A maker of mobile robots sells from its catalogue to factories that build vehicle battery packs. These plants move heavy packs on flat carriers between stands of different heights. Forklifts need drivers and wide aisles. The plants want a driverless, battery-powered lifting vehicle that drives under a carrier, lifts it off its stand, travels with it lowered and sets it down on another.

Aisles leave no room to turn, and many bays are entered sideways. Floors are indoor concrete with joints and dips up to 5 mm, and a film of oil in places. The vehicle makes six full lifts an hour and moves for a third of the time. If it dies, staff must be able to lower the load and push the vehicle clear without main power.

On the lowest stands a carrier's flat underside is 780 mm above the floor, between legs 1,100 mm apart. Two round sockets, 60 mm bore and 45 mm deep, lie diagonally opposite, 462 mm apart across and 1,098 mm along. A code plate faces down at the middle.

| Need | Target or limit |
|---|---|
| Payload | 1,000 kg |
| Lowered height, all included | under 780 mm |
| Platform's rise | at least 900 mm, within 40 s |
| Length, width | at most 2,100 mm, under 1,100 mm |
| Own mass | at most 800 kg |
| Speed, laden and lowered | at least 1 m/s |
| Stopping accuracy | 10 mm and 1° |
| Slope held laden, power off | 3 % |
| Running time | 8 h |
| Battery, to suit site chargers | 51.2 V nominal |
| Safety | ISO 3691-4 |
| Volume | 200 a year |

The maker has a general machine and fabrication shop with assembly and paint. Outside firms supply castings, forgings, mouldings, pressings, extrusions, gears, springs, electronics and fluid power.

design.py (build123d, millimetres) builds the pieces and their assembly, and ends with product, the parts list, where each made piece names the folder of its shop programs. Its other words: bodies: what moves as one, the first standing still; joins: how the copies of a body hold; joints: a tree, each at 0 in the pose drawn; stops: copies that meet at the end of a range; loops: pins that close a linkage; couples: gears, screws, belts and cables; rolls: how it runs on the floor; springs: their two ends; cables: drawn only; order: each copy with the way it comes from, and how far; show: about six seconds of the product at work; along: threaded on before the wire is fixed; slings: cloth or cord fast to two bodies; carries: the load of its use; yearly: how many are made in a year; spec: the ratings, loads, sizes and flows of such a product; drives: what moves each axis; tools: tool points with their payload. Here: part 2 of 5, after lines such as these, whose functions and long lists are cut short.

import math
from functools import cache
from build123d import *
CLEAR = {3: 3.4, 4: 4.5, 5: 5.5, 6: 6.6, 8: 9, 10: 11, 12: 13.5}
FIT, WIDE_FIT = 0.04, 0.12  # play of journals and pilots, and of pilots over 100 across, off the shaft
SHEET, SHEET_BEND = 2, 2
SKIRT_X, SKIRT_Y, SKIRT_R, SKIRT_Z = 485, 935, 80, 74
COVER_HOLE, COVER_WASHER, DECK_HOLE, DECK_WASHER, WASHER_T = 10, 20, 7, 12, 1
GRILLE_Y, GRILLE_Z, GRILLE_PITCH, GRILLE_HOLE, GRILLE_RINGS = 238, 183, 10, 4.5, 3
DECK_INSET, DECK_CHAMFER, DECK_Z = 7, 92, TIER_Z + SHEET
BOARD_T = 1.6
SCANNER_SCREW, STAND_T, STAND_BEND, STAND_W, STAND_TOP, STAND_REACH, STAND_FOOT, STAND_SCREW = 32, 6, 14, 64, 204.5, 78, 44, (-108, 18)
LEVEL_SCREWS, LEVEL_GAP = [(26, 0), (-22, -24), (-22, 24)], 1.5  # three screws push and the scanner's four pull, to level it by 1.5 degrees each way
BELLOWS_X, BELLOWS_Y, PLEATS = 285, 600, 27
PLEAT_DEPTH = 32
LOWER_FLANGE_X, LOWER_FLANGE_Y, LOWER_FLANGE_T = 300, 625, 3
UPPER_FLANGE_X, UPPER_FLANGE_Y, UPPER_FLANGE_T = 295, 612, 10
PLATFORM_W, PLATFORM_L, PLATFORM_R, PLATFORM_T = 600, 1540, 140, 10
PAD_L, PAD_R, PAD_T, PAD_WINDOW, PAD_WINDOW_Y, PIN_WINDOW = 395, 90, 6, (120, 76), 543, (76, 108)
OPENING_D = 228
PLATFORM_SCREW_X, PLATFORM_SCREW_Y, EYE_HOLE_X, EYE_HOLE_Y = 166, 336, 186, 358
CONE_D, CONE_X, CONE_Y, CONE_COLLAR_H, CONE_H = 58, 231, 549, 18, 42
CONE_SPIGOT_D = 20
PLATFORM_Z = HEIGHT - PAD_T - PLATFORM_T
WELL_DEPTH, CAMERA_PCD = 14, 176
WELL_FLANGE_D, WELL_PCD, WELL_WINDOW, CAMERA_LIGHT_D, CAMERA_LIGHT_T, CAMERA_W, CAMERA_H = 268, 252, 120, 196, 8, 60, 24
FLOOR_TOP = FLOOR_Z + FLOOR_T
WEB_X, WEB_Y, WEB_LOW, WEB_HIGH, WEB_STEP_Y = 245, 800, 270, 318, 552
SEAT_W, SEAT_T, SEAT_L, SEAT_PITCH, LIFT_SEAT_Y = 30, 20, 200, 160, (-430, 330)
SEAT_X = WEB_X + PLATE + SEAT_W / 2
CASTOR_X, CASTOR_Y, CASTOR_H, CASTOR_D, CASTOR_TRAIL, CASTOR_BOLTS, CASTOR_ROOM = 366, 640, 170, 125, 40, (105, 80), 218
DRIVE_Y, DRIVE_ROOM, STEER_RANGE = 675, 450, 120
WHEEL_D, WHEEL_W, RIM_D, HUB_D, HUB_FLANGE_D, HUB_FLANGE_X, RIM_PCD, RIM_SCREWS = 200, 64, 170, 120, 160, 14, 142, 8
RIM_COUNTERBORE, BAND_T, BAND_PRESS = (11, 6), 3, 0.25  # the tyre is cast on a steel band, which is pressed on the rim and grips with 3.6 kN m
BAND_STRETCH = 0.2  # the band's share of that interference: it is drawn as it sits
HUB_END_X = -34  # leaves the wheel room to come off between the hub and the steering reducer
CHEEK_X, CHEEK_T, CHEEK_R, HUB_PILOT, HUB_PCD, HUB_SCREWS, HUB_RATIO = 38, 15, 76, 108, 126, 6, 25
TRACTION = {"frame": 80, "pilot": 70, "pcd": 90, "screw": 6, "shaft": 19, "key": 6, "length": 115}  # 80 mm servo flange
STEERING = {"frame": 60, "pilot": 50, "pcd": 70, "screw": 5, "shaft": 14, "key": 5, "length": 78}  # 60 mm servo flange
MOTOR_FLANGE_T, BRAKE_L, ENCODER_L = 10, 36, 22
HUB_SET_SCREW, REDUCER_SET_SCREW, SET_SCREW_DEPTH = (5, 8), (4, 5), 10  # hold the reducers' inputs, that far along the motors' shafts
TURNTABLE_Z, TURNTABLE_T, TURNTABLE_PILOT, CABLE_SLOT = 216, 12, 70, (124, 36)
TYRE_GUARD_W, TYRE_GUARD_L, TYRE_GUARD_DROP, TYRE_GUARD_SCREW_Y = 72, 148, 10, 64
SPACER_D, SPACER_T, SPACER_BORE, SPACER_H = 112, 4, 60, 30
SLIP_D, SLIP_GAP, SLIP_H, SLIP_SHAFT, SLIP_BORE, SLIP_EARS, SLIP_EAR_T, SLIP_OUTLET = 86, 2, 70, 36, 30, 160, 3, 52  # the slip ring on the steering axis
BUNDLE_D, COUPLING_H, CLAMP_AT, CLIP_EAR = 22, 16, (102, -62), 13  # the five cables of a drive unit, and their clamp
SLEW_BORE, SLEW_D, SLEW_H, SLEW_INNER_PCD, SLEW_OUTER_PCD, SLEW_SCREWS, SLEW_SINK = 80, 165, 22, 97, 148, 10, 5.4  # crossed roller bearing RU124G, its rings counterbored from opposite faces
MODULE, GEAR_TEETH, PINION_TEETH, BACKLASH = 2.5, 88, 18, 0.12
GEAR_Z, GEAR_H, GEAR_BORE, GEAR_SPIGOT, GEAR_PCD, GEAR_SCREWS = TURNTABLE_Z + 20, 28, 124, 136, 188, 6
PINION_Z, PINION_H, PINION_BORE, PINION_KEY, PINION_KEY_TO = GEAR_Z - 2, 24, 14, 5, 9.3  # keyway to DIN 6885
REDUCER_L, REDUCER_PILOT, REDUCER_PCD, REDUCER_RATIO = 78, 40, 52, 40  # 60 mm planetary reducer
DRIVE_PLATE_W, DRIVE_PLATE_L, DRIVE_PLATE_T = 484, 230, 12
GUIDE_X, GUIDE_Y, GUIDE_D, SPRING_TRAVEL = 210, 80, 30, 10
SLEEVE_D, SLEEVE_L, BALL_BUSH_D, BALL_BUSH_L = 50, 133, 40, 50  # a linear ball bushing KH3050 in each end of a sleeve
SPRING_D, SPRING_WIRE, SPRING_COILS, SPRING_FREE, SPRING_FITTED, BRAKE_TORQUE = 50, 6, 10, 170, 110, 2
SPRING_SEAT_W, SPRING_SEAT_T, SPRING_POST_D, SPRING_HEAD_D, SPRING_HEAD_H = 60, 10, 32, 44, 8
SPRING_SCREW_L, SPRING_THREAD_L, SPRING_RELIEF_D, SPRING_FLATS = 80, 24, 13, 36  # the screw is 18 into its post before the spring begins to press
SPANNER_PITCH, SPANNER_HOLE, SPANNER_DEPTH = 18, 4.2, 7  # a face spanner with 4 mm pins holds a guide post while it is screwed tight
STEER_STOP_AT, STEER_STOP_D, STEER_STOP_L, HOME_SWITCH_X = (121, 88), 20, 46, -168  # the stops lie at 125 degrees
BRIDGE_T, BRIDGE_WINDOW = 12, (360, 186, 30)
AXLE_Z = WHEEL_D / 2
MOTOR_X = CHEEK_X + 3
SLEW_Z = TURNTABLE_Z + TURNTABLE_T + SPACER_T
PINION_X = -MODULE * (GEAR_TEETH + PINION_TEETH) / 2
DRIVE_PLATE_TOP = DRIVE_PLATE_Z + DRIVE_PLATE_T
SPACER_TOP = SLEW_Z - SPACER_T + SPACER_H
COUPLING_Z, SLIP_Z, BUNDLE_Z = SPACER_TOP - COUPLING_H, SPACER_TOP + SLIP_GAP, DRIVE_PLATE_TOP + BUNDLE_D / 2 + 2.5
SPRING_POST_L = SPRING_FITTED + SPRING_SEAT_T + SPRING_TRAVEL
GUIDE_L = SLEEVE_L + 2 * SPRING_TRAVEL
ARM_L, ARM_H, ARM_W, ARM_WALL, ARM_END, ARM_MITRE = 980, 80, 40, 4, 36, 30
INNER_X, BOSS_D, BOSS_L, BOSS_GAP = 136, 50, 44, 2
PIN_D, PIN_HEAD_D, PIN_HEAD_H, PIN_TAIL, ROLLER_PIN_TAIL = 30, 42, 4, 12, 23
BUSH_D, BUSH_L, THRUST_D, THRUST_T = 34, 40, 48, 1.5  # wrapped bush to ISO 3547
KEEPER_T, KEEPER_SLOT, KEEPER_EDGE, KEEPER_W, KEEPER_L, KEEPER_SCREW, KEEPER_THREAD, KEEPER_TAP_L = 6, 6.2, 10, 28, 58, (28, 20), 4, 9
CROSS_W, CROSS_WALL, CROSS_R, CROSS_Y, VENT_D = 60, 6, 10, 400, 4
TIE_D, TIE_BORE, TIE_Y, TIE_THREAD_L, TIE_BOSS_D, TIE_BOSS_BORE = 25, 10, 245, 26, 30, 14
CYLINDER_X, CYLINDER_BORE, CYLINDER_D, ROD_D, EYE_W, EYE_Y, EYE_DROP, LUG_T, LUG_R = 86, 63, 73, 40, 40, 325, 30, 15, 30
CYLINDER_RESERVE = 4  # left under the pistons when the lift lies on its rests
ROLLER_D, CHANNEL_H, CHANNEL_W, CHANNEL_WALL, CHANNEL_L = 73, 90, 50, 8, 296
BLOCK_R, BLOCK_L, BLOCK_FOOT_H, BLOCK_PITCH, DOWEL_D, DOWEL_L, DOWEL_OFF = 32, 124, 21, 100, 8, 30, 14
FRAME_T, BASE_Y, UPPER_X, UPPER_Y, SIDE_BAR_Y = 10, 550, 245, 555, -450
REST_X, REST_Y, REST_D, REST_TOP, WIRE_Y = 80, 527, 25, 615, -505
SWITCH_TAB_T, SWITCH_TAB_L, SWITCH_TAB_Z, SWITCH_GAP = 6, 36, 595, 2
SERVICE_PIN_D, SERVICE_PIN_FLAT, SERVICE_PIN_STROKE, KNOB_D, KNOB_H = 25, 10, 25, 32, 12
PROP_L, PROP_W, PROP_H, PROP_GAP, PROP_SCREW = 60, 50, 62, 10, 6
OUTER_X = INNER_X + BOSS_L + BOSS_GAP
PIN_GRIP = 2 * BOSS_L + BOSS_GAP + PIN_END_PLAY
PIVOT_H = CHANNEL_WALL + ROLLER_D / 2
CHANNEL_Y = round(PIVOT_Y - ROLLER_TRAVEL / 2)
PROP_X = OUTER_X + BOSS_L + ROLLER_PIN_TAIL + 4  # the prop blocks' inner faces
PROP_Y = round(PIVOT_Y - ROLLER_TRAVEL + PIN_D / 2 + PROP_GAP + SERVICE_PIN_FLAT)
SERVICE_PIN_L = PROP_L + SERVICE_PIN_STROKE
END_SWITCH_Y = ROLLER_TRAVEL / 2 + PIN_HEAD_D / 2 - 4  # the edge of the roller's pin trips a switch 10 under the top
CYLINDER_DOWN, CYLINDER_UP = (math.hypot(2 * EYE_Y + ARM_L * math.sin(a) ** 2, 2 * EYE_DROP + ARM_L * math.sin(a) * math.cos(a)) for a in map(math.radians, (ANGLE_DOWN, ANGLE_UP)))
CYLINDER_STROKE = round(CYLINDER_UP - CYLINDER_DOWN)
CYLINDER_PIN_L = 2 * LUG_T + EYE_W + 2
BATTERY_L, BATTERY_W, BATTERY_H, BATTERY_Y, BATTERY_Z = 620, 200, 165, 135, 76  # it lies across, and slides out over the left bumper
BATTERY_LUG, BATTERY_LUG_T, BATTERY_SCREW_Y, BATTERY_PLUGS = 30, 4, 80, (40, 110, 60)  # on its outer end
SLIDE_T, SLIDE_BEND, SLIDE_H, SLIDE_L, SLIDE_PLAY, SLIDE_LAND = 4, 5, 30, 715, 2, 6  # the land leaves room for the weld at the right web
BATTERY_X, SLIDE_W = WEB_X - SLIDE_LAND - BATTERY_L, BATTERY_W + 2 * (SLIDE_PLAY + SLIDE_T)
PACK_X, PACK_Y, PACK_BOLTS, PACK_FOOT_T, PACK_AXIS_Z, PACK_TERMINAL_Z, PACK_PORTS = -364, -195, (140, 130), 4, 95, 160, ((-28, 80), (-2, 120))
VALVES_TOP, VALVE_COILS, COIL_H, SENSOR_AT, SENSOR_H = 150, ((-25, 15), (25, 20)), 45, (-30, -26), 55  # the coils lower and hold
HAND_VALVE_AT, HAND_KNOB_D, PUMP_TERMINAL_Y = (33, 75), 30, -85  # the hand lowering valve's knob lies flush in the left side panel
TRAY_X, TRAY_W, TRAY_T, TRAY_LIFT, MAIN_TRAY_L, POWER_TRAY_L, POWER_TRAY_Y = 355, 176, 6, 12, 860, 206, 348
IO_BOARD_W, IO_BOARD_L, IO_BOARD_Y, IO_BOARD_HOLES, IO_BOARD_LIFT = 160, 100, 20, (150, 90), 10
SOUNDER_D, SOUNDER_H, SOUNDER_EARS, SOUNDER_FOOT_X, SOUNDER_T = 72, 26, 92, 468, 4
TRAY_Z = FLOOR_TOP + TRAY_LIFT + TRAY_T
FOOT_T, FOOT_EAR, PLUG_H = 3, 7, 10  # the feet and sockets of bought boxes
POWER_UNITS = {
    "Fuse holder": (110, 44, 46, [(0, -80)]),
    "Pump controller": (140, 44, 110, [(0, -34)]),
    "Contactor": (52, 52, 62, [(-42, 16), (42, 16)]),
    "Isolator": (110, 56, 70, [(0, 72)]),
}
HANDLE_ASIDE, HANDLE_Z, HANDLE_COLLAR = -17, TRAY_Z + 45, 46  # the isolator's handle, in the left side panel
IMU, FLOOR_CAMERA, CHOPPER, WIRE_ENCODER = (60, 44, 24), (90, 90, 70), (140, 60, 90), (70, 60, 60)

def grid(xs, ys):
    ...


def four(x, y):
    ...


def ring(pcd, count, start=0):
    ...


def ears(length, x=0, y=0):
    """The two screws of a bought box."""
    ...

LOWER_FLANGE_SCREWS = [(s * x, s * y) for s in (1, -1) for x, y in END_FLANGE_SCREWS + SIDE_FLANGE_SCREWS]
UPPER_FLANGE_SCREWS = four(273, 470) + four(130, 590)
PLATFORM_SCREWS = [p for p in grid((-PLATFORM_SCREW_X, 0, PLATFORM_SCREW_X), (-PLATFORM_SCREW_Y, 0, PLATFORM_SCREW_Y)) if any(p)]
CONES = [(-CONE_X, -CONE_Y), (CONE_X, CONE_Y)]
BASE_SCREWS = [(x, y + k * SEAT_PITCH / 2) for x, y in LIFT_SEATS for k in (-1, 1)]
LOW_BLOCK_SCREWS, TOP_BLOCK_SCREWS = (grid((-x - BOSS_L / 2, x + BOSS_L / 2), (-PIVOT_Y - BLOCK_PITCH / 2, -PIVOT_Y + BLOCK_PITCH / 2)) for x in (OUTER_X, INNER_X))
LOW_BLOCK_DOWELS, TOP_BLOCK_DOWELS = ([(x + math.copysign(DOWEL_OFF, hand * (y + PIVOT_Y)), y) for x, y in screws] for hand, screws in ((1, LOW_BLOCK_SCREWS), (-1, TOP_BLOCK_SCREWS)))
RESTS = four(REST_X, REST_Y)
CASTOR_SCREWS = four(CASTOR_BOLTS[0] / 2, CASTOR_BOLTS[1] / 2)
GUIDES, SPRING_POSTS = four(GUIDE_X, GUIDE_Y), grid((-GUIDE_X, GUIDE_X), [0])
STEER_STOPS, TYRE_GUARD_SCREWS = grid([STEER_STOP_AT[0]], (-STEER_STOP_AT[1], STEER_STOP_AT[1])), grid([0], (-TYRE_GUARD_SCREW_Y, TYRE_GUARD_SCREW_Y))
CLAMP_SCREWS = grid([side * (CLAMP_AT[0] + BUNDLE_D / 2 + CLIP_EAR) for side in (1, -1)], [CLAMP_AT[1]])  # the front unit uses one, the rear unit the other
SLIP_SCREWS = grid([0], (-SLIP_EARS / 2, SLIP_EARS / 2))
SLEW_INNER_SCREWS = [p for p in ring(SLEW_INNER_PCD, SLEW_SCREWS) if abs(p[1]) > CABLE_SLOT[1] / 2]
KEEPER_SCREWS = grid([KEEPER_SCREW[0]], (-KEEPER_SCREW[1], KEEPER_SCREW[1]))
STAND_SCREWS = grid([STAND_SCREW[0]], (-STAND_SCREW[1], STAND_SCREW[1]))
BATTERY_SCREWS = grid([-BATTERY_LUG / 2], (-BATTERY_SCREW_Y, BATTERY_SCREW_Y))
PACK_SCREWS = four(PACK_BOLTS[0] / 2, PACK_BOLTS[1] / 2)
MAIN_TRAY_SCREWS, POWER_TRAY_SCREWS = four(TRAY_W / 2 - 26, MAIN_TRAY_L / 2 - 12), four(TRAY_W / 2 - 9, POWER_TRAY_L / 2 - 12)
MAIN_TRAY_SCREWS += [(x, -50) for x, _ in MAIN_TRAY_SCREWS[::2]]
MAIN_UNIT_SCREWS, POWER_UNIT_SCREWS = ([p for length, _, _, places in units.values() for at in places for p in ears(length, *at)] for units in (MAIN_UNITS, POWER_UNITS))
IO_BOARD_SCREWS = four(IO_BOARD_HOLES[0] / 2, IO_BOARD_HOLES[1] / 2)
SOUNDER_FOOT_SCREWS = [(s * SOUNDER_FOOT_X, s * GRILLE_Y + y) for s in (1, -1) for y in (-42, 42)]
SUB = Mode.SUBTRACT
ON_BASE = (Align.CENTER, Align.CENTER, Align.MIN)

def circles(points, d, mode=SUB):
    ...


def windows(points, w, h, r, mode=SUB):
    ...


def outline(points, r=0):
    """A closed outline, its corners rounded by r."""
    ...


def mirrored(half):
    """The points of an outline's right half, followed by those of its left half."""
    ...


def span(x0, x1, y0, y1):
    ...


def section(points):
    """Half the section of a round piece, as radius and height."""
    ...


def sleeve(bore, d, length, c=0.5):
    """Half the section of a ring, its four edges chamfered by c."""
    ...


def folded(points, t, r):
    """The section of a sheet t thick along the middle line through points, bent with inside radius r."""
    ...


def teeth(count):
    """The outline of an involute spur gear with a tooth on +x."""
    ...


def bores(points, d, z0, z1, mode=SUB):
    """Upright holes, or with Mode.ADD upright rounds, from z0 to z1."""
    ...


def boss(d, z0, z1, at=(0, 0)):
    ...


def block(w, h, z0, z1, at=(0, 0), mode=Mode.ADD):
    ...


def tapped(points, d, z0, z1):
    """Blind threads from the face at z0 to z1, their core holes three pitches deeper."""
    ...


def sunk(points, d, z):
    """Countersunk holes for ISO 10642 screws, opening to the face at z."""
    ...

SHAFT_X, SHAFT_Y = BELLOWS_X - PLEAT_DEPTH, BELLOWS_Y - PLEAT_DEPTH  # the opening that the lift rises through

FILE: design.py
def make_scanner_stand():
    low, high = FLOOR_TOP + STAND_T / 2, STAND_TOP - STAND_T / 2
    with BuildPart() as stand:
        extrude(Plane.XZ * folded([(-STAND_REACH - STAND_FOOT, low), (-STAND_REACH, low), (-STAND_REACH, high), (STAND_W / 2, high)], STAND_T, STAND_BEND), STAND_W / 2, both=True)
        bores(four(SCANNER_SCREW / 2, SCANNER_SCREW / 2), CLEAR[4], STAND_TOP - STAND_T, STAND_TOP)
        bores(LEVEL_SCREWS, 4, STAND_TOP - STAND_T, STAND_TOP)
        bores(STAND_SCREWS, CLEAR[6], FLOOR_TOP, FLOOR_TOP + STAND_T)
    return stand.part


# Castors: the origin is on the floor, under the swivel
# Their antistatic treads earth the chassis, by way of the ball races and the screws in the tapped shelves

def make_castor_plate():
    with BuildPart() as plate:
        with BuildSketch(Plane.XY.offset(CASTOR_H)):
            RectangleRounded(135, 110, 12)
            circles(CASTOR_SCREWS, CLEAR[10])
        extrude(amount=-8)
        boss(88, CASTOR_H - 8, CASTOR_H - 20)
        boss(30, CASTOR_H - 20, CASTOR_H - 33)
        boss(44, CASTOR_H - 33, CASTOR_H - 38)
    return plate.part


def make_castor_fork():
    crown, axle = CASTOR_H - 32.8, (CASTOR_TRAIL, CASTOR_D / 2)
    with BuildPart() as fork:
        boss(88, crown, CASTOR_H - 20.2)
        bores([(0, 0)], 30.2, crown, CASTOR_H)
        with BuildSketch(Plane.YZ.offset(26), Plane.YZ.offset(-32)):
            add(outline([(-29, crown + 1), (29, crown + 1), (axle[0] + 20, axle[1] + 5), (axle[0] + 14, axle[1] - 17), (axle[0] - 16, axle[1] - 17)]))
        extrude(amount=6)
        with BuildSketch(Plane.YZ):
            circles([axle], 20, Mode.ADD)
        extrude(amount=37, both=True)
    return fork.part


def make_castor_wheel():
    with BuildPart() as wheel:
        r = CASTOR_D / 2
        revolve(section([(10.05, -25.8), (22, -25.8), (24, -12), (r - 18, -12), (r - 15, -25), (r - 3, -25), (r, -22), (r, 22), (r - 3, 25), (r - 15, 25), (r - 18, 12), (24, 12), (22, 25.8), (10.05, 25.8)]), Axis.Z)
    return wheel.part


# Drive units. The wheel's pieces lie along z, from the middle of the tread toward the motor.

def make_tyre():
    with BuildPart() as tyre:
        boss(WHEEL_D, -WHEEL_W / 2, WHEEL_W / 2)
        fillet(tyre.edges().filter_by(GeomType.CIRCLE), 4)
        Hole(RIM_D / 2 + BAND_T)
    return tyre.part


def make_tyre_band():
    with BuildPart() as band:
        boss(RIM_D + 2 * BAND_T, -WHEEL_W / 2, WHEEL_W / 2)
        Hole((RIM_D + BAND_STRETCH) / 2)
    return band.part


def make_wheel_rim():
    w, out, bore, recess = WHEEL_W / 2, (RIM_D + BAND_PRESS) / 2, HUB_D / 2, HUB_FLANGE_D / 2 + 1
    with BuildPart() as rim:
        revolve(section([(bore + 1, -w), (out - 1, -w), (out, 1 - w), (out, w - 1), (out - 1, w), (recess, w), (recess, HUB_FLANGE_X), (bore + 1, HUB_FLANGE_X), (bore, HUB_FLANGE_X - 1), (bore, 1 - w)]), Axis.Z)
        bores(ring(RIM_PCD, RIM_SCREWS), CLEAR[6], -w, HUB_FLANGE_X)
        bores(ring(RIM_PCD, RIM_SCREWS), RIM_COUNTERBORE[0], -w, RIM_COUNTERBORE[1] - w)
    return rim.part


def make_hub_drum():
    r, flange, x, end = (HUB_D - WIDE_FIT) / 2, HUB_FLANGE_D / 2, HUB_FLANGE_X, HUB_END_X
    with BuildPart() as drum:
        revolve(section([(0, end), (r - 1, end), (r, end + 1), (r, x), (flange, x), (flange, x + 10), (45.05, x + 10), (45.05, 10.1), (52, 10.1), (52, -20.1), (45.05, -20.1), (45.05, end + 4), (0, end + 4)]), Axis.Z)
        bores(ring(RIM_PCD, RIM_SCREWS), 6, x, x + 10)
    return drum.part


def make_hub_carrier():
    pilot, socket = (HUB_PILOT - WIDE_FIT) / 2, TRACTION["pilot"] / 2
    with BuildPart() as carrier:
        revolve(section([(10.1, -28), (45, -28), (45, -20), (51.9, -20), (51.9, 10), (45, 10), (45, 25), (73, 25), (73, CHEEK_X), (pilot, CHEEK_X), (pilot, MOTOR_X), (socket, MOTOR_X), (socket, MOTOR_X - 4), (18.1, MOTOR_X - 4), (18.1, 2.8), (10.1, 2.8)]), Axis.Z)
        bores(ring(HUB_PCD, HUB_SCREWS), 8, 25, CHEEK_X)
        bores(ring(TRACTION["pcd"], 4, 45), 6, MOTOR_X - 13, MOTOR_X)
        side_hole(7, MOTOR_X - SET_SCREW_DEPTH, -90)  # the way to the set screw
    return carrier.part


def keyed_shaft(motor, z0, z1, mode=Mode.ADD):
    bores([(0, 0)], motor["shaft"], z0, z1, mode)
    block(motor["shaft"] / 2 + 2, motor["key"], z0, z1, (motor["shaft"] / 4 + 1, 0), mode)


def side_hole(d, z, turn=180):
    """A hole from the axis outward, at that angle from +x."""
    with Locations(Pos(0, 0, z) * Rot(0, 0, turn) * Rot(0, 90, 0)):
        Cylinder(d / 2, HUB_D, align=ON_BASE, mode=SUB)


def make_hub_sun():
    with BuildPart() as sun:
        boss(36, 3, MOTOR_X - 4)
        boss(20, HUB_END_X + 5, 3)
        keyed_shaft(TRACTION, MOTOR_X - 32, MOTOR_X, SUB)
        side_hole(HUB_SET_SCREW[0], MOTOR_X - SET_SCREW_DEPTH)
    return sun.part


def servo_case(motor):
    """The flange lies on z = 0 and the shaft points to +z; the plugs are on +x."""
    frame, length, screws = motor["frame"], motor["length"], ring(motor["pcd"], 4, 45)
    with BuildPart() as case:
        with BuildSketch():
            Rectangle(frame, frame)
            Circle(motor["pcd"] / 2 + 7, mode=Mode.INTERSECT)
        extrude(amount=-length)
        bores(screws, 2 * motor["screw"] + 5, -MOTOR_FLANGE_T, -length)
        bores(screws, CLEAR[motor["screw"]], 0, -MOTOR_FLANGE_T)
        boss(motor["pilot"] - FIT, 0, 3)
        block(14, 26, 4 - length, 28 - length, (frame / 2 + 7, 0))
        bores([(0, 0)], motor["shaft"] + 6.1, 3, -length)
        bores([(0, 0)], frame / 2 + 1, -15.9, 11.9 - length)
    return case.part


def servo_rotor(motor, shaft, tail):
    with BuildPart() as rotor:
        keyed_shaft(motor, 3, shaft)
        boss(motor["shaft"] + 6, 3, -motor["length"])
        boss(motor["frame"] / 2, -16, 12 - motor["length"])
        boss(10, -motor["length"], -motor["length"] - tail)
    return rotor.part


def servo_encoder(d):
    with BuildPart() as encoder:
        boss(d, 0, -ENCODER_L)
        chamfer(encoder.faces().sort_by(Axis.Z)[0].edges(), 3)
        block(16, 16, -3, -17, (d / 2 + 5, 0))
        bores([(0, 0)], 10.2, 0, -14)
    return encoder.part


def make_traction_motor():
    return servo_case(TRACTION)


def make_traction_rotor():
    return servo_rotor(TRACTION, 32, BRAKE_L + 12)


def make_traction_brake():
    with BuildPart() as brake:
        boss(76, 0, -BRAKE_L)
        Hole(5.1)
    return brake.part


def make_traction_encoder():
    return servo_encoder(68)


def make_steering_motor():
    return servo_case(STEERING)


def make_steering_rotor():
    return servo_rotor(STEERING, 28, 12)


def make_steering_encoder():
    return servo_encoder(56)


def make_steering_reducer():
    with BuildPart() as reducer:
        boss(62, 0, 20 - REDUCER_L)
        with BuildSketch(Plane.XY.offset(-REDUCER_L)):
            RectangleRounded(STEERING["frame"] + 2, STEERING["frame"] + 2, 5)
        extrude(amount=20)
        boss(REDUCER_PILOT - FIT, 0, 3)
        for d, z0, z1 in ((20.1, 3, -11.9), (36.1, -11.9, -22.1), (10.1, -22.1, -44.9), (26.1, -44.9, -REDUCER_L), (STEERING["pilot"], 4 - REDUCER_L, -REDUCER_L)):
            bores([(0, 0)], d, z0, z1)
        bores(ring(REDUCER_PCD, 4, 45), 5, 0, -10)
        bores(ring(STEERING["pcd"], 4, 45), 5, -REDUCER_L, 12 - REDUCER_L)
        side_hole(7, SET_SCREW_DEPTH - REDUCER_L)  # the way to the set screw
    return reducer.part


def make_steering_output():
    shoulder = PINION_Z - TURNTABLE_Z
    with BuildPart() as output:
        boss(36, -12, -22)
        boss(20, -12, shoulder)
        bores([(0, 0)], 10.2, -22, -14)
        keyed_shaft({"shaft": PINION_BORE - 0.02, "key": PINION_KEY - 0.02}, shoulder, shoulder + PINION_H - 0.5)
        bores([(0, 0)], 5, shoulder + PINION_H, shoulder + PINION_H - 13)
    return output.part


def make_steering_sun():
    with BuildPart() as sun:
        boss(10, -15, -45)
        boss(26, -45, 4 - REDUCER_L)
        keyed_shaft(STEERING, -REDUCER_L, 28 - REDUCER_L, SUB)
        side_hole(REDUCER_SET_SCREW[0], SET_SCREW_DEPTH - REDUCER_L)
    return sun.part


def make_wheel_cheek():
    top = TURNTABLE_Z - AXLE_Z
    with BuildPart() as cheek:
        with BuildSketch():
            Circle(CHEEK_R)
            add(span(-CHEEK_R, CHEEK_R, 0, top))
            windows([(0, top)], CABLE_SLOT[1] + 4, 56, 8)
            Circle(HUB_PILOT / 2, mode=SUB)
            circles(ring(HUB_PCD, HUB_SCREWS), CLEAR[8])
        extrude(amount=CHEEK_T)
    return cheek.part


def make_turntable():
    half = [(88, CHEEK_R + 8), (-25, CHEEK_R + 8), (-100, 38), (HOME_SWITCH_X - 9, 38)]
    with BuildPart() as table:
        with BuildSketch():
            add(outline(half + [(x, -y) for x, y in reversed(half)], 20))
            SlotOverall(*CABLE_SLOT, mode=SUB)
            Circle(TURNTABLE_PILOT / 2, mode=SUB)
            circles(SLEW_INNER_SCREWS + TYRE_GUARD_SCREWS, 5)
            circles([(PINION_X, 0)], REDUCER_PILOT)
            circles([(PINION_X + x, y) for x, y in ring(REDUCER_PCD, 4, 45)], CLEAR[5])
        extrude(amount=TURNTABLE_T)
    return table.part


def make_tyre_guard():
    """Lies between the cables and the tread; its slots take their ties."""
    with BuildPart() as guard:
        with BuildSketch():
            RectangleRounded(TYRE_GUARD_W, TYRE_GUARD_L, 10)
            circles(TYRE_GUARD_SCREWS, CLEAR[5])
            windows(four(TYRE_GUARD_W / 2 - 10, CABLE_SLOT[1] / 2 + 6), 6, 3, 1)
        extrude(amount=-SHEET)
    return guard.part


def make_bearing_spacer():
    """Centres the bearing on the turntable; its neck holds the slip ring's coupling."""
    bore, low, high, t, top = SPACER_BORE / 2, (TURNTABLE_PILOT - FIT) / 2, (SLEW_BORE - FIT) / 2, SPACER_T, SPACER_H
    with BuildPart() as spacer:
        revolve(section([(bore + 1, -4), (low - 0.5, -4), (low, -3.5), (low, 0), (SPACER_D / 2, 0), (SPACER_D / 2, t), (high, t), (high, t + 8), (low, t + 13), (low, top - 0.5), (low - 0.5, top),
                         (bore + 1, top), (bore, top - 1), (bore, -3)]), Axis.Z)
        bores(SLEW_INNER_SCREWS, CLEAR[5], 0, t)
    return spacer.part


def p_clip(d):
    """Its screw is at the origin; what it holds lies toward -x, and runs along y."""
    ear, r = d / 2 + CLIP_EAR, d / 2 + 2
    with BuildPart() as clip:
        block(ear + 8, 16, 0, 2, (4 - ear / 2, 0))
        bores([(0, 0)], CLEAR[6], 0, 2)
        with BuildSketch(Plane.XZ):
            circles([(-ear, r + 0.5)], 2 * r, Mode.ADD)
            circles([(-ear, r + 0.5)], d + 0.2)
        extrude(amount=8, both=True)
    return clip.part


def make_slip_ring_stator():
    """Hangs in the drive plate's bore by two ears; its leads leave toward +x."""
    with BuildPart() as stator:
        boss(SLIP_D, SLIP_Z, SLIP_Z + SLIP_H)
        chamfer(stator.edges().filter_by(GeomType.CIRCLE), 1)
        with BuildSketch(Plane.XY.offset(DRIVE_PLATE_TOP)):
            SlotCenterToCenter(SLIP_EARS, 20, rotation=90)
            circles(SLIP_SCREWS, CLEAR[5])
        extrude(amount=SLIP_EAR_T)
        with BuildSketch(Plane.YZ):
            circles([(0, BUNDLE_Z)], BUNDLE_D + 4, Mode.ADD)
        extrude(amount=SLIP_OUTLET)
        bores([(0, 0)], SLIP_SHAFT + 0.1, SLIP_Z, SLIP_Z + 6)
        bores([(0, 0)], SLIP_SHAFT + 14.1, SLIP_Z + 5.9, SLIP_Z + SLIP_H - 5.9)
    return stator.part


def make_slip_ring_rotor():
    """Its leads come down its hollow shaft, which the fork turns through a rubber coupling."""
    with BuildPart() as rotor:
        boss(SLIP_SHAFT, COUPLING_Z, SLIP_Z + 6)
        chamfer(rotor.faces().sort_by(Axis.Z)[0].edges(), 1)
        boss(SLIP_SHAFT + 14, SLIP_Z + 6, SLIP_Z + SLIP_H - 6)
        bores([(0, 0)], SLIP_BORE, COUPLING_Z, SPACER_TOP)
    return rotor.part


def make_slew_inner_ring():
    with BuildPart() as inner:
        revolve(section([(SLEW_BORE / 2, 0), (57, 0), (57, 6), (62, 11), (57, 16), (57, SLEW_H), (SLEW_BORE / 2, SLEW_H)]), Axis.Z)
        bores(ring(SLEW_INNER_PCD, SLEW_SCREWS), CLEAR[5], 0, SLEW_H)
        bores(ring(SLEW_INNER_PCD, SLEW_SCREWS), 9.5, SLEW_H - SLEW_SINK, SLEW_H)
    return inner.part


def make_slew_outer_ring():
    r = (SLEW_D - FIT) / 2
    with BuildPart() as outer:
        revolve(section([(r, 0), (r, SLEW_H), (63, SLEW_H), (57.1, SLEW_H - 2), (57.1, 16), (62.1, 11), (57.1, 6), (57.1, 2), (63, 0)]), Axis.Z)
        bores(ring(SLEW_OUTER_PCD, SLEW_SCREWS), CLEAR[5], 0, SLEW_H)
        bores(ring(SLEW_OUTER_PCD, SLEW_SCREWS), 9.5, 0, SLEW_SINK)
    return outer.part


GEAR_SEAT = SLEW_Z + SLEW_H - GEAR_Z


def gear_blank(rim):
    seat, bore, spigot = SLEW_D / 2, GEAR_BORE / 2, (GEAR_SPIGOT - WIDE_FIT) / 2
    return section([(seat + 1, 0), (rim, 0), (rim, GEAR_H), (spigot, GEAR_H), (spigot, GEAR_H + 2.5), (spigot - 0.5, GEAR_H + 3), (bore, GEAR_H + 3), (bore, GEAR_SEAT), (seat, GEAR_SEAT), (seat, 1)])


def make_steering_gear():
    """Stands still, and houses the steering bearing."""
    with BuildPart() as gear:
        revolve(gear_blank(MODULE * (GEAR_TEETH / 2 + 2)), Axis.Z)
        bores(ring(SLEW_OUTER_PCD, SLEW_SCREWS), 5, GEAR_SEAT, GEAR_H)
        tapped(ring(GEAR_PCD, GEAR_SCREWS), 8, GEAR_H, GEAR_H - 16)
        extrude(teeth(GEAR_TEETH), GEAR_H + 3, dir=(0, 0, 1), mode=Mode.INTERSECT)
    return gear.part


def make_steering_pinion():
    with BuildPart() as pinion:
        extrude(teeth(PINION_TEETH), PINION_H, dir=(0, 0, 1))
        with Locations((0, 0, PINION_H), Rot(180, 0, 0)):
            CounterSinkHole(PINION_BORE / 2, PINION_BORE / 2 + 0.5, counter_sink_angle=90)
        block(PINION_KEY_TO, PINION_KEY, 0, PINION_H, (PINION_KEY_TO / 2, 0), SUB)
    return pinion.part


def make_drive_plate():
    with BuildPart() as plate:
        with BuildSketch():
            RectangleRounded(DRIVE_PLATE_W, DRIVE_PLATE_L, 12)
            Circle(GEAR_SPIGOT / 2, mode=SUB)
            with Locations((-DRIVE_PLATE_W / 2, 0), (DRIVE_PLATE_W / 2, 0)):  # the springs pass
                SlotCenterToCenter(DRIVE_PLATE_W - 2 * GUIDE_X, SPRING_D + 8, mode=SUB)
            circles(GUIDES, SLEEVE_D + 0.2)
            circles(SLIP_SCREWS, 5)
            circles(CLAMP_SCREWS, 6)
            circles([(HOME_SWITCH_X, 0)], 12)
        extrude(amount=DRIVE_PLATE_T)
        sunk(ring(GEAR_PCD, GEAR_SCREWS), 8, DRIVE_PLATE_T)
        sunk(STEER_STOPS, 10, DRIVE_PLATE_T)
    return plate.part


def make_guide_sleeve():
    """Reaches down beside the wheel, so that the tyre's pull bears on two bushings far apart. Its top is the bump stop."""
    with BuildPart() as tube:
        boss(SLEEVE_D, 0, SLEEVE_L)
        Hole(BALL_BUSH_D / 2)
        chamfer([edge for edge in tube.edges().filter_by(GeomType.CIRCLE) if edge.radius < SLEEVE_D / 2 - 1], 0.5)
    return tube.part


def make_ball_bushing():
    with BuildPart() as bushing:
        revolve(sleeve(GUIDE_D + FIT, BALL_BUSH_D + FIT, BALL_BUSH_L, 1), Axis.Z)
    return bushing.part


def make_guide_post():
    with BuildPart() as post:
        boss(GUIDE_D, 0, GUIDE_L)
        chamfer(post.edges().filter_by(GeomType.CIRCLE), 1)
        tapped([(0, 0)], 12, GUIDE_L, GUIDE_L - 22)
        bores(ring(SPANNER_PITCH, 2, 90), SPANNER_HOLE, 0, SPANNER_DEPTH)
        with Locations(*[(x, y, SPANNER_DEPTH) for x, y in ring(SPANNER_PITCH, 2, 90)]):
            Cone(SPANNER_HOLE / 2, 0, 0.3 * SPANNER_HOLE, align=ON_BASE, mode=SUB)  # the drill's point
    return post.part


def make_spring_seat():
    """Ties two sleeves together, and carries their spring."""
    with BuildPart() as seat:
        with BuildSketch():
            Rectangle(SPRING_SEAT_W, 2 * GUIDE_Y - 20)
            circles(grid([0], (-GUIDE_Y, GUIDE_Y)), SLEEVE_D + 0.2)
            Circle(SPRING_POST_D / 2 + 1, mode=SUB)
        extrude(amount=SPRING_SEAT_T)
    return seat.part


def spring_post_blank():
    r, head, h, top = SPRING_POST_D / 2, SPRING_HEAD_D / 2, SPRING_HEAD_H, SPRING_POST_L
    with BuildPart() as blank:
        revolve(section([(0, -h), (head - 1, -h), (head, 1 - h), (head, 0), (r, 0), (r, top - 1), (r - 1, top), (0, top)]), Axis.Z)
    return blank.part


def make_spring_post():
    """Centres a spring; its head is the droop stop. Held by its flats, it is drawn up by its long screw, which so presses the spring and lets it go again."""
    top = SPRING_POST_L
    with BuildPart() as post:
        add(spring_post_blank())
        bores([(0, 0)], 12, top, top - SPRING_THREAD_L)
        bores([(0, 0)], SPRING_RELIEF_D, -SPRING_HEAD_H, top - SPRING_THREAD_L)
        for side in (1, -1):
            block(SPRING_HEAD_D, 10, 0, -SPRING_HEAD_H, (0, side * (SPRING_FLATS / 2 + 5)), SUB)
    return post.part


def make_spring():
    with BuildPart() as spring:
        boss(SPRING_D, 0, SPRING_FITTED)
        Hole(SPRING_D / 2 - SPRING_WIRE)
    return spring.part


def make_steering_stop():
    """The turntable's arm meets it at the end of the steering's range."""
    r = STEER_STOP_D / 2
    with BuildPart() as stop:
        revolve(section([(0, 0), (r - 1, 0), (r, 1), (r, STEER_STOP_L - 0.5), (r - 0.5, STEER_STOP_L), (0, STEER_STOP_L)]), Axis.Z)
        tapped([(0, 0)], 10, STEER_STOP_L, STEER_STOP_L - 18)
    return stop.part


def make_bridge_plate():
    with BuildPart() as bridge:
        with BuildSketch():
            RectangleRounded(2 * SEAT_X + SEAT_W, DRIVE_PLATE_L, 12)
            RectangleRounded(*BRIDGE_WINDOW, mode=SUB)
            circles(four(SEAT_X, SEAT_PITCH / 2), CLEAR[12])
            circles(GUIDES + SPRING_POSTS, CLEAR[12])  # the posts find their places in the sleeves before they are screwed tight
        extrude(amount=BRIDGE_T)
    return bridge.part


def make_proximity_switch():
    """The sensing face lies on z = 0."""
    with BuildPart() as switch:
        boss(12, 0, 56)
        boss(10, 56, 62)
    return switch.part


def make_switch_nut():
    with BuildPart() as nut:
        with BuildSketch():
            RegularPolygon(8.5, 6, major_radius=False)
            Circle(6, mode=SUB)
        extrude(amount=4)
    return nut.part


# Scissor lift. An arm lies along y, with its middle pin on x.

ARM_PINS = (-ARM_L / 2, 0, ARM_L / 2)

def make_scissor_arm():
    end, slant = ARM_L / 2 + ARM_END, ARM_H / 2 * math.tan(math.radians(ARM_MITRE))
    with BuildPart() as arm:
        with BuildSketch(Plane.XZ):
            RectangleRounded(ARM_W, ARM_H, 2 * ARM_WALL)
            RectangleRounded(ARM_W - 2 * ARM_WALL, ARM_H - 2 * ARM_WALL, ARM_WALL, mode=SUB)
        extrude(amount=end + ARM_H, both=True)
        with BuildSketch(Plane.YZ):
            add(outline([(-end + 2 * slant, -ARM_H), (end + 2 * slant, -ARM_H), (end - 2 * slant, ARM_H), (-end - 2 * slant, ARM_H)]))
            circles(grid(ARM_PINS, [0]), BOSS_D)
            circles([(pin + (y if pin <= 0 else -y), z) for pin in ARM_PINS for y, z in KEEPER_SCREWS], KEEPER_THREAD)
        extrude(amount=ARM_W, both=True, mode=Mode.INTERSECT)
    return arm.part


def make_outer_arm():
    """With its four bosses it is faced and bored alone, and then screwed to the tie tube."""
    with BuildPart() as arm:
        add(make_scissor_arm())
        with BuildSketch(Plane.YZ):
            circles([(TIE_Y, 0)], TIE_BOSS_D, Mode.ADD)
        extrude(amount=ARM_W, both=True, mode=SUB)
    return arm.part


def make_tie_boss():
    return washer(TIE_BOSS_BORE, TIE_BOSS_D - 0.2, BOSS_L)


def make_arm_boss():
    with BuildPart() as hub:
        revolve(sleeve(BUSH_D, BOSS_D - 0.2, BOSS_L, 1), Axis.Z)
    return hub.part


def make_cross_tube():
    with BuildPart() as tube:
        with BuildSketch(Plane.YZ):
            RectangleRounded(CROSS_W, CROSS_W, CROSS_R)
            RectangleRounded(CROSS_W - 2 * CROSS_WALL, CROSS_W - 2 * CROSS_WALL, CROSS_R - CROSS_WALL, mode=SUB)
        extrude(amount=INNER_X, both=True)
        bores([(0, 0)], VENT_D, CROSS_W / 2 - CROSS_WALL, CROSS_W / 2)  # vent for welding
    return tube.part


def make_tie_tube():
    """Sets the distance between the outer arms' thrust faces."""
    with BuildPart() as tube:
        revolve(sleeve(TIE_BORE, TIE_D, 2 * OUTER_X), Axis.Z)
        for z0, z1 in ((0, TIE_THREAD_L), (2 * OUTER_X, 2 * OUTER_X - TIE_THREAD_L)):
            tapped([(0, 0)], 12, z0, z1)
    return tube.part


def make_cylinder_lug():
    """The origin is the cylinder's pin; the notch takes a corner of the cross tube."""
    face, under = EYE_Y - CROSS_Y + CROSS_W / 2, EYE_DROP - CROSS_W / 2
    with BuildPart() as lug:
        with BuildSketch():
            with BuildLine():
                nose = CenterArc((0, 0), LUG_R, -90, 135)
                Polyline(nose @ 1, (face + 36, under + 50), (face, under + 50), (face, under), (face - 48, under), (face - 48, under - 8), (face + 5, -LUG_R), nose @ 0)
            make_face()
            Circle(PIN_D / 2, mode=SUB)
        extrude(amount=LUG_T)
        side_hole(6, LUG_T / 2, -90)  # for the pin's set screw
    return lug.part


def keeper_slot():
    block(PIN_D, PIN_D, 0, -KEEPER_SLOT, (KEEPER_EDGE + PIN_D / 2, 0), SUB)


def headed_pin(tail):
    r, head, neck = (PIN_D - FIT) / 2, PIN_HEAD_D / 2, PIN_GRIP
    with BuildPart() as pin:
        revolve(section([(0, -tail), (r - 1, -tail), (r, 1 - tail), (r, neck), (head, neck), (head, neck + PIN_HEAD_H - 1), (head - 1, neck + PIN_HEAD_H), (0, neck + PIN_HEAD_H)]), Axis.Z)
        keeper_slot()
    return pin.part


def make_pivot_pin():
    return headed_pin(PIN_TAIL)


def make_roller_pin():
    """Its long tail comes to rest against the service pin."""
    return headed_pin(ROLLER_PIN_TAIL)


CYLINDER_PIN_TAIL = (LUG_T + KEEPER_SLOT) / 2


def make_cylinder_pin():
    """Lies flush in its fork, a set screw in its slot; the thread takes a puller."""
    start = -CYLINDER_PIN_TAIL
    with BuildPart() as pin:
        boss(PIN_D - FIT, start, start + CYLINDER_PIN_L)
        chamfer(pin.edges().filter_by(GeomType.CIRCLE), 1)
        tapped([(0, 0)], 8, start, start + 10)
        keeper_slot()
    return pin.part


def make_keeper():
    """Lies in a pin's slot, so that the pin neither turns nor walks out."""
    with BuildPart() as keeper:
        with BuildSketch():
            windows([(KEEPER_EDGE + 0.1 + KEEPER_W / 2, 0)], KEEPER_W, KEEPER_L, 3, Mode.ADD)
            circles(KEEPER_SCREWS, CLEAR[KEEPER_THREAD])
        extrude(amount=-KEEPER_T)
    return keeper.part


def make_pivot_bush():
    with BuildPart() as bush:
        revolve(sleeve(PIN_D, BUSH_D + 0.06, BUSH_L, 0.4), Axis.Z)
    return bush.part


def washer(bore, d, t):
    with BuildPart() as disc:
        boss(d, 0, t)
        Hole(bore / 2)
    return disc.part


def make_roller():
    with BuildPart() as roller:
        revolve(sleeve(BUSH_D, ROLLER_D, BOSS_L, 1), Axis.Z)
    return roller.part


def make_roller_channel():
    """Lies along y and opens toward +x. Its tracks are milled, and its web takes the top end switch."""
    with BuildPart() as channel:
        with BuildSketch(Plane.XZ):
            add(span(0, CHANNEL_W, -CHANNEL_H / 2, CHANNEL_H / 2))
            add(span(CHANNEL_WALL, CHANNEL_W, CHANNEL_WALL - CHANNEL_H / 2, CHANNEL_H / 2 - CHANNEL_WALL), mode=SUB)
        extrude(amount=CHANNEL_L / 2, both=True)
        with BuildSketch(Plane.YZ):
            circles([(-END_SWITCH_Y, 0)], 12, Mode.ADD)
        extrude(amount=CHANNEL_WALL, mode=SUB)
    return channel.part


def make_pivot_block():
    """The origin is on the pin; the foot lies toward +x."""
    step, end = PIVOT_H - BLOCK_FOOT_H, BLOCK_L / 2
    with BuildPart() as bearing:
        with BuildSketch() as shape:
            Circle(BLOCK_R)
            add(outline([(0, -BLOCK_R), (step, -BLOCK_R), (step, -end), (PIVOT_H, -end), (PIVOT_H, end), (step, end), (step, BLOCK_R), (0, BLOCK_R)]))
            fillet([shape.vertices().sort_by_distance((step, y, 0))[0] for y in (-BLOCK_R, BLOCK_R)], 9.5)
        extrude(amount=BOSS_L)
        tapped(KEEPER_SCREWS, KEEPER_THREAD, 0, KEEPER_TAP_L)
        with Locations((0, 0, BOSS_L), Rot(180, 0, 0)):
            CounterSinkHole(BUSH_D / 2, BUSH_D / 2 + 0.5, counter_sink_angle=90)
        with BuildSketch(Plane.YZ.offset(step)):
            circles(grid((-BLOCK_PITCH / 2, BLOCK_PITCH / 2), [BOSS_L / 2]), CLEAR[8], Mode.ADD)
            circles([(side * BLOCK_PITCH / 2, BOSS_L / 2 + side * DOWEL_OFF) for side in (-1, 1)], DOWEL_D, Mode.ADD)
        extrude(amount=BLOCK_FOOT_H, mode=SUB)
    return bearing.part


BARREL_START, BARREL_END, PORT_Y, PISTON_Z = 38, CYLINDER_STROKE + 140, 56, 64


def make_cylinder_barrel():
    """Lies along z from its foot's pin, which lies along x; the port with its burst valve is on -y."""
    bore, out, floor = CYLINDER_BORE / 2, CYLINDER_D / 2, PISTON_Z - CYLINDER_RESERVE
    with BuildPart() as barrel:
        revolve(section([(0, BARREL_START), (out - 2, BARREL_START), (out, BARREL_START + 2), (out, BARREL_END - 2), (out - 2, BARREL_END), (ROD_D / 2 + 0.05, BARREL_END), (ROD_D / 2 + 0.05, BARREL_END - 40), (bore, BARREL_END - 40), (bore, floor), (0, floor)]), Axis.Z)
        with BuildSketch(Plane.YZ):
            Circle(LUG_R - 2)
            add(span(-22, 22, 0, BARREL_START + 4))
            Circle(BUSH_D / 2, mode=SUB)
        extrude(amount=EYE_W / 2, both=True)
        with BuildSketch(Plane.XZ.offset(out - 4)):
            with Locations((0, PORT_Y)):
                RegularPolygon(11, 6, major_radius=False)
        extrude(amount=24)
    return barrel.part


def make_cylinder_rod():
    with BuildPart() as rod:
        boss(CYLINDER_BORE - 0.1, PISTON_Z, BARREL_END - 40 - CYLINDER_STROKE)
        boss(ROD_D - 0.04, PISTON_Z, CYLINDER_DOWN - 18)
        with BuildSketch(Plane.YZ):
            circles([(0, CYLINDER_DOWN)], 2 * LUG_R - 4, Mode.ADD)
            circles([(0, CYLINDER_DOWN)], BUSH_D)
        extrude(amount=EYE_W / 2, both=True)
    return rod.part


def make_lift_base():
    with BuildPart() as base:
        with BuildSketch():
            RectangleRounded(2 * SEAT_X + SEAT_W, 2 * BASE_Y, 10)
            windows([(0, PROP_Y)], 2 * (PROP_X + PROP_L + 8), PROP_W + 20, 10, Mode.ADD)
            add(outline(mirrored([(235, -400), (235, 190), (105, 190), (105, 405)]), 20), mode=SUB)
            circles([(0, -DRIVE_Y), (0, DRIVE_Y)], 30 - 2 * PINION_X)  # a pinion's screw passes at full bump
            circles(BASE_SCREWS, CLEAR[12])
            circles(LOW_BLOCK_SCREWS, 8)
            circles(LOW_BLOCK_DOWELS, DOWEL_D)
            circles(RESTS, REST_D + 0.2)
            circles(ears(WIRE_ENCODER[0], 0, WIRE_Y), 4)
        extrude(amount=FRAME_T)
    return base.part


def make_rest_post():
    """The lowered platform travels on four of these, and not on its cylinders."""
    with BuildPart() as post:
        boss(REST_D, WEB_LOW, REST_TOP)
        tapped([(0, 0)], 12, REST_TOP, REST_TOP - 26)
    return post.part


def make_switch_tab():
    """Holds the down switch under the upper plate."""
    with BuildPart() as tab:
        with BuildSketch():
            with Locations((-SWITCH_TAB_L / 2, 0)):
                SlotCenterToCenter(SWITCH_TAB_L, REST_D + 13)
            Circle(REST_D / 2 + 0.1, mode=SUB)
            circles([(-SWITCH_TAB_L, 0)], 12)
        extrude(amount=SWITCH_TAB_T)
    return tab.part


def make_prop_block():
    """The origin is in the middle of the service pin's bore, which lies along z; the foot lies toward -x and the screw toward -y."""
    with BuildPart() as guide:
        block(PROP_H, PROP_W, -PROP_L / 2, PROP_L / 2, (PROP_H / 2 - PIVOT_H, 0))
        Hole(SERVICE_PIN_D / 2)
        chamfer(guide.edges().filter_by(GeomType.CIRCLE), 0.5)
        side_hole(PROP_SCREW, 0, -90)
    return guide.part


SERVICE_PIN_FLATS = [(-PROP_SCREW / 2, SERVICE_PIN_STROKE + PROP_SCREW / 2), (-PROP_L / 2 - 1, SERVICE_PIN_STROKE - PROP_L / 2 - 3)]


def make_service_pin():
    """A captive bolt, worked from the side bay. Pushed in behind a roller pin it props the raised lift; the screw on its longer flat stops and locks it."""
    r, knob, nose = (SERVICE_PIN_D - 0.1) / 2, KNOB_D / 2, -PROP_L / 2
    neck, top = nose + SERVICE_PIN_L, nose + SERVICE_PIN_L + KNOB_H
    with BuildPart() as pin:
        revolve(section([(0, nose), (r - 1, nose), (r, nose + 1), (r, neck), (knob, neck), (knob, top - 1), (knob - 1, top), (0, top)]), Axis.Z)
        for z0, z1 in SERVICE_PIN_FLATS:
            block(SERVICE_PIN_D, SERVICE_PIN_D, z0, z1, (0, -SERVICE_PIN_FLAT - SERVICE_PIN_D / 2), SUB)
    return pin.part


def make_upper_plate():
    with BuildPart() as plate:
        with BuildSketch():
            Rectangle(2 * UPPER_X, 2 * UPPER_Y)
            circles(CONES, 40)
            Circle(OPENING_D / 2, mode=SUB)
            windows([(0, -225), (0, 225)], 340, 160, 25)
            windows([(0, -425), (0, 450)], 230, 110, 25)
            circles(PLATFORM_SCREWS, 10)
            circles(TOP_BLOCK_SCREWS, 8)
            circles(TOP_BLOCK_DOWELS, DOWEL_D)
            circles(ring(WELL_PCD, 4, 45) + [(0, WIRE_Y)], 4)
        extrude(amount=FRAME_T)
    return plate.part


def make_side_bar():
    end = CHANNEL_Y - CHANNEL_L / 2
    with BuildPart() as bar:
        with BuildSketch():
            add(outline([(SIDE_BAR_Y, 0), (SIDE_BAR_Y, -30), (SIDE_BAR_Y + 250, -CHANNEL_H), (end, -CHANNEL_H), (end, 0)]))
        extrude(amount=CHANNEL_WALL)
    return bar.part


# Platform and bellows

def make_platform():
    with BuildPart() as platform:
        with BuildSketch():
            RectangleRounded(PLATFORM_W, PLATFORM_L, PLATFORM_R)
            Circle(OPENING_D / 2, mode=SUB)
            circles(four(EYE_HOLE_X, EYE_HOLE_Y), 12)
            circles(CONES, CONE_SPIGOT_D)
        extrude(amount=PLATFORM_T)
        sunk(PLATFORM_SCREWS, 10, PLATFORM_T)
        sunk(UPPER_FLANGE_SCREWS, 6, PLATFORM_T)
    return platform.part


def pad_outline():
    with BuildSketch(mode=Mode.PRIVATE) as pad:
        add(span(-PLATFORM_W / 2, PLATFORM_W / 2, -PLATFORM_L / 2, PAD_L - PLATFORM_L / 2))
        fillet(pad.vertices().group_by(Axis.Y)[0], PLATFORM_R)
        fillet(pad.vertices().group_by(Axis.Y)[-1], PAD_R)
        windows(CONES[:1], *PIN_WINDOW, 6)
    return pad.sketch


def make_front_pad():
    with BuildPart() as pad:
        with BuildSketch():
            add(pad_outline())
            windows([(0, -PAD_WINDOW_Y)], *PAD_WINDOW, 4)
        extrude(amount=PAD_T)
    return pad.part


def make_rear_pad():
    with BuildPart() as pad:
        extrude(pad_outline(), PAD_T)
    return pad.part


def make_locating_pin():
    r, spigot, low = CONE_D / 2, (CONE_SPIGOT_D - FIT) / 2, 1 - PLATFORM_T
    with BuildPart() as pin:
        revolve(section([(0, low), (spigot - 0.5, low), (spigot, low + 0.5), (spigot, 0), (r, 0), (r, CONE_COLLAR_H), (2, CONE_H), (0, CONE_H)]), Axis.Z)
        tapped([(0, 0)], 8, low, low + 16)
    return pin.part


WELL_SECTION = [(0, SHEET / 2), (OPENING_D / 2 + SHEET / 2, SHEET / 2), (OPENING_D / 2 + SHEET / 2, WELL_DEPTH - SHEET / 2), (WELL_FLANGE_D / 2, WELL_DEPTH - SHEET / 2)]
WELL_BEND = 4


def make_camera_well():
    with BuildPart() as well:
        revolve(Plane.XZ * folded(WELL_SECTION, SHEET, WELL_BEND), Axis.Z)
        bores(ring(WELL_PCD, 4, 45), CLEAR[4], WELL_DEPTH - SHEET, WELL_DEPTH)
        bores(ring(CAMERA_PCD, 4, 45), CLEAR[6], 0, SHEET)
        bores([(0, 0)], WELL_WINDOW, 0, SHEET)
    return well.part


def make_code_camera():
    """Hangs under the well's floor by its ring light."""
    with BuildPart() as camera:
        boss(CAMERA_LIGHT_D, 0, -CAMERA_LIGHT_T)
        block(CAMERA_W, CAMERA_W, -CAMERA_LIGHT_T, -CAMERA_LIGHT_T - CAMERA_H)
        bores([(0, 0)], 50, 0, -5)
        boss(26, -5, 4)
        bores(ring(CAMERA_PCD, 4, 45), 6, 0, -CAMERA_LIGHT_T)
    return camera.part


BELLOWS_Z = DECK_Z + LOWER_FLANGE_T
BELLOWS_H = PLATFORM_Z - UPPER_FLANGE_T - BELLOWS_Z


def make_bellows():
    hem, cloth = 1, 3
    pitch = (BELLOWS_H - 2 * hem) / PLEATS
    folds = [(PLEAT_DEPTH * (k % 2), hem + k * pitch / 2) for k in range(2 * PLEATS + 1)]
    folds = [(inset - cloth * bool(inset), z) for inset, z in folds]
    outside = [(0, 0), *folds, (0, BELLOWS_H)]
    inside = [(PLEAT_DEPTH, -1), (PLEAT_DEPTH, hem + pitch / 2), *[(inset + cloth, z) for inset, z in folds[2:-2]], (PLEAT_DEPTH, BELLOWS_H - hem - pitch / 2), (PLEAT_DEPTH, BELLOWS_H + 1)]
    with BuildPart() as bellows:
        for rows, mode in ((outside, Mode.ADD), (inside, SUB)):
            loft([Plane.XY.offset(z) * span(inset - BELLOWS_X, BELLOWS_X - inset, inset - BELLOWS_Y, BELLOWS_Y - inset) for inset, z in rows], ruled=True, mode=mode)
    return bellows.part


def make_lower_flange():
    with BuildPart() as flange:
        with BuildSketch():
            RectangleRounded(2 * LOWER_FLANGE_X, 2 * LOWER_FLANGE_Y, 2)
            RectangleRounded(2 * SHAFT_X, 2 * SHAFT_Y, 2, mode=SUB)
            circles(LOWER_FLANGE_SCREWS, DECK_HOLE)
        extrude(amount=LOWER_FLANGE_T)
    return flange.part


def make_upper_flange():
    with BuildPart() as flange:
        with BuildSketch():
            RectangleRounded(2 * UPPER_FLANGE_X, 2 * UPPER_FLANGE_Y, 5)
            RectangleRounded(2 * SHAFT_X, 2 * SHAFT_Y, 5, mode=SUB)
            circles(UPPER_FLANGE_SCREWS, 6)
        extrude(amount=UPPER_FLANGE_T)
    return flange.part


# Battery, power pack and electrics

def make_battery():
    """Lies along x from its outer end, which has a lug, a handle, and a box with the power, charging and CAN sockets on its rear side."""
    depth, width, height = BATTERY_PLUGS
    with BuildPart() as battery:
        with BuildSketch(Plane.YZ):
            windows([(0, BATTERY_H / 2)], BATTERY_W, BATTERY_H, 8, Mode.ADD)
        extrude(amount=BATTERY_L)
        block(BATTERY_LUG, 2 * BATTERY_SCREW_Y + 20, 0, BATTERY_LUG_T, (-BATTERY_LUG / 2, 0))
        bores(BATTERY_SCREWS, CLEAR[6], 0, BATTERY_LUG_T)
        block(depth, width, BATTERY_H - height, BATTERY_H, (-depth / 2, 0))
        with BuildSketch(Plane.XY.offset(50)):
            windows([(0, 0)], 90, 130, 16, Mode.ADD)
            windows([(0, 0)], 66, 106, 6)
        extrude(amount=12)
    return battery.part


def make_battery_slide():
    """A channel from the left bay over the left web's sill to the right web."""
    side, floor, top = (SLIDE_W - SLIDE_T) / 2, -SLIDE_T / 2, SLIDE_H - SLIDE_T
    with BuildPart() as slide:
        extrude(Plane.YZ.offset(BATTERY_L + SLIDE_LAND - SLIDE_L) * folded(mirrored([(side, top), (side, floor)]), SLIDE_T, SLIDE_BEND), SLIDE_L, dir=(1, 0, 0))
        bores(BATTERY_SCREWS, 6, 0, -SLIDE_T)
    return slide.part


def pack_round(d, y0, y1):
    with Locations(Pos(0, y0, PACK_AXIS_Z) * Rot(-90, 0, 0)):
        Cylinder(d / 2, y1 - y0, align=ON_BASE)


def make_valve_block():
    """Gear pump, relief, check, holding and lowering valves, on the power pack's foot."""
    with BuildPart() as valves:
        block(PACK_BOLTS[0] + 26, PACK_BOLTS[1] + 26, 0, PACK_FOOT_T)
        bores(PACK_SCREWS, CLEAR[6], 0, PACK_FOOT_T)
        block(110, 90, PACK_FOOT_T, VALVES_TOP)
        bores(VALVE_COILS, 36, VALVES_TOP, VALVES_TOP + COIL_H, Mode.ADD)
        boss(20, VALVES_TOP, VALVES_TOP + 20, (20, -20))  # relief valve
        bores([SENSOR_AT], 14, VALVES_TOP, VALVES_TOP - 15)  # port M14 x 1.5, ISO 6149
        for y, z in PACK_PORTS:
            block(16, 22, z - 11, z + 11, (63, y))  # ports G1/4
    return valves.part


def make_lowering_knob():
    """Pushed in, it lets the lift down through a throttle, without current; let go, its spring shuts the valve."""
    face = -SKIRT_X - PACK_X
    with BuildPart() as knob:
        for d, x0, x1 in ((HAND_KNOB_D, face, face + 10), (10, face + 10, -70), (22, -70, -55)):
            with BuildSketch(Plane.YZ.offset(x0)):
                circles([HAND_VALVE_AT], d, Mode.ADD)
            extrude(amount=x1 - x0)
    return knob.part


def make_pressure_sensor():
    with BuildPart() as sensor:
        with BuildSketch():
            RegularPolygon(11, 6, major_radius=False)
        extrude(amount=10)
        boss(14, 0, -11)
        boss(21, 10, SENSOR_H)
    return sensor.part


def make_pump_motor():
    with BuildPart() as motor:
        pack_round(114, -250, -45)
        block(60, 50, PACK_AXIS_Z + 35, PACK_TERMINAL_Z, (-10, PUMP_TERMINAL_Y))
    return motor.part


def make_oil_tank():
    with BuildPart() as tank:
        pack_round(116, 45, 80)
        with BuildSketch(Plane.XZ.offset(-80)):
            windows([(0, PACK_AXIS_Z + 3)], 180, 180, 20, Mode.ADD)
        extrude(amount=-138)
        boss(34, PACK_AXIS_Z + 90, PACK_AXIS_Z + 115, (20, 170))  # filler and breather
    return tank.part


def tray(length, screws, units, posts=()):
    with BuildPart() as plate:
        with BuildSketch():
            RectangleRounded(TRAY_W, length, 6)
            circles(screws, CLEAR[5])
            circles(units, 4)
            if posts:
                circles(posts, 3)
        extrude(amount=TRAY_T)
    return plate.part


def make_main_tray():
    return tray(MAIN_TRAY_L, MAIN_TRAY_SCREWS, MAIN_UNIT_SCREWS, [(x, IO_BOARD_Y + y) for x, y in IO_BOARD_SCREWS])


def make_power_tray():
    return tray(POWER_TRAY_L, POWER_TRAY_SCREWS, POWER_UNIT_SCREWS)


def socket_x(length, k):
    """Where the k-th socket sits on a bought box."""
    count = length // 26
    return (k - (count - 1) / 2) * 26


def boxed_unit(length, width, height, *_, fins=0):
    """A bought box on a foot with two ears, its sockets on top."""
    with BuildPart() as unit:
        block(length + 4 * FOOT_EAR, width, 0, FOOT_T)
        bores(ears(length), CLEAR[4], 0, FOOT_T)
        block(length, width, FOOT_T, height)
        for k in range(length // 26):
            block(20, max(22, width - 22), height, height + PLUG_H, (socket_x(length, k), 0))
        for k in range(fins):
            block(5, 16, FOOT_T, height, ((k - (fins - 1) / 2) * 10, width / 2), SUB)
    return unit.part


def make_isolator():
    """Its handle stands out of the left side panel, and takes a padlock."""
    length, face, z = POWER_UNITS["Isolator"][0], TRAY_X - SKIRT_X, HANDLE_Z - TRAY_Z
    with BuildPart() as isolator:
        add(boxed_unit(*POWER_UNITS["Isolator"]))
        for d, x0, x1 in ((16, face + 8, -length / 2), (HANDLE_COLLAR, face - 2, face + 8)):
            with BuildSketch(Plane.YZ.offset(x0)):
                circles([(HANDLE_ASIDE, z)], d, Mode.ADD)
            extrude(amount=x1 - x0)
        with BuildSketch(Plane.YZ.offset(face - 2)):
            windows([(HANDLE_ASIDE, z)], 10, HANDLE_COLLAR - 4, 3, Mode.ADD)
        extrude(amount=-11)
    return isolator.part


def make_io_board():
    with BuildPart() as board:
        with BuildSketch():
            Rectangle(IO_BOARD_W, IO_BOARD_L)
            circles(IO_BOARD_SCREWS, 3.2)
        extrude(amount=BOARD_T)
    return board.part


SOUNDER_X = SKIRT_X - SHEET - SOUNDER_H - 5


def make_sounder():
    with BuildPart() as sounder:
        with BuildSketch():
            SlotOverall(SOUNDER_EARS + 14, 16)
            circles(grid((-SOUNDER_EARS / 2, SOUNDER_EARS / 2), [0]), CLEAR[4])
        extrude(amount=3)
        boss(SOUNDER_D, 0, SOUNDER_H)
        bores([(0, 0)], SOUNDER_D - 8, SOUNDER_H - 3, SOUNDER_H)
    return sounder.part


def make_sounder_bracket():
    t = SOUNDER_T
    with BuildPart() as bracket:
        extrude(Plane.XZ * folded([(SOUNDER_FOOT_X + 9, FLOOR_TOP + t / 2), (SOUNDER_X - t / 2, FLOOR_TOP + t / 2), (SOUNDER_X - t / 2, GRILLE_Z + 15)], t, 5), SOUNDER_EARS / 2 + 10, both=True)
        bores([(x, y - GRILLE_Y) for x, y in SOUNDER_FOOT_SCREWS[:2]], CLEAR[5], FLOOR_TOP, FLOOR_TOP + t)
        with BuildSketch(Plane.YZ.offset(SOUNDER_X)):
            circles(grid((-SOUNDER_EARS / 2, SOUNDER_EARS / 2), [GRILLE_Z]), 4, Mode.ADD)
        extrude(amount=-t, mode=SUB)
    return bracket.part
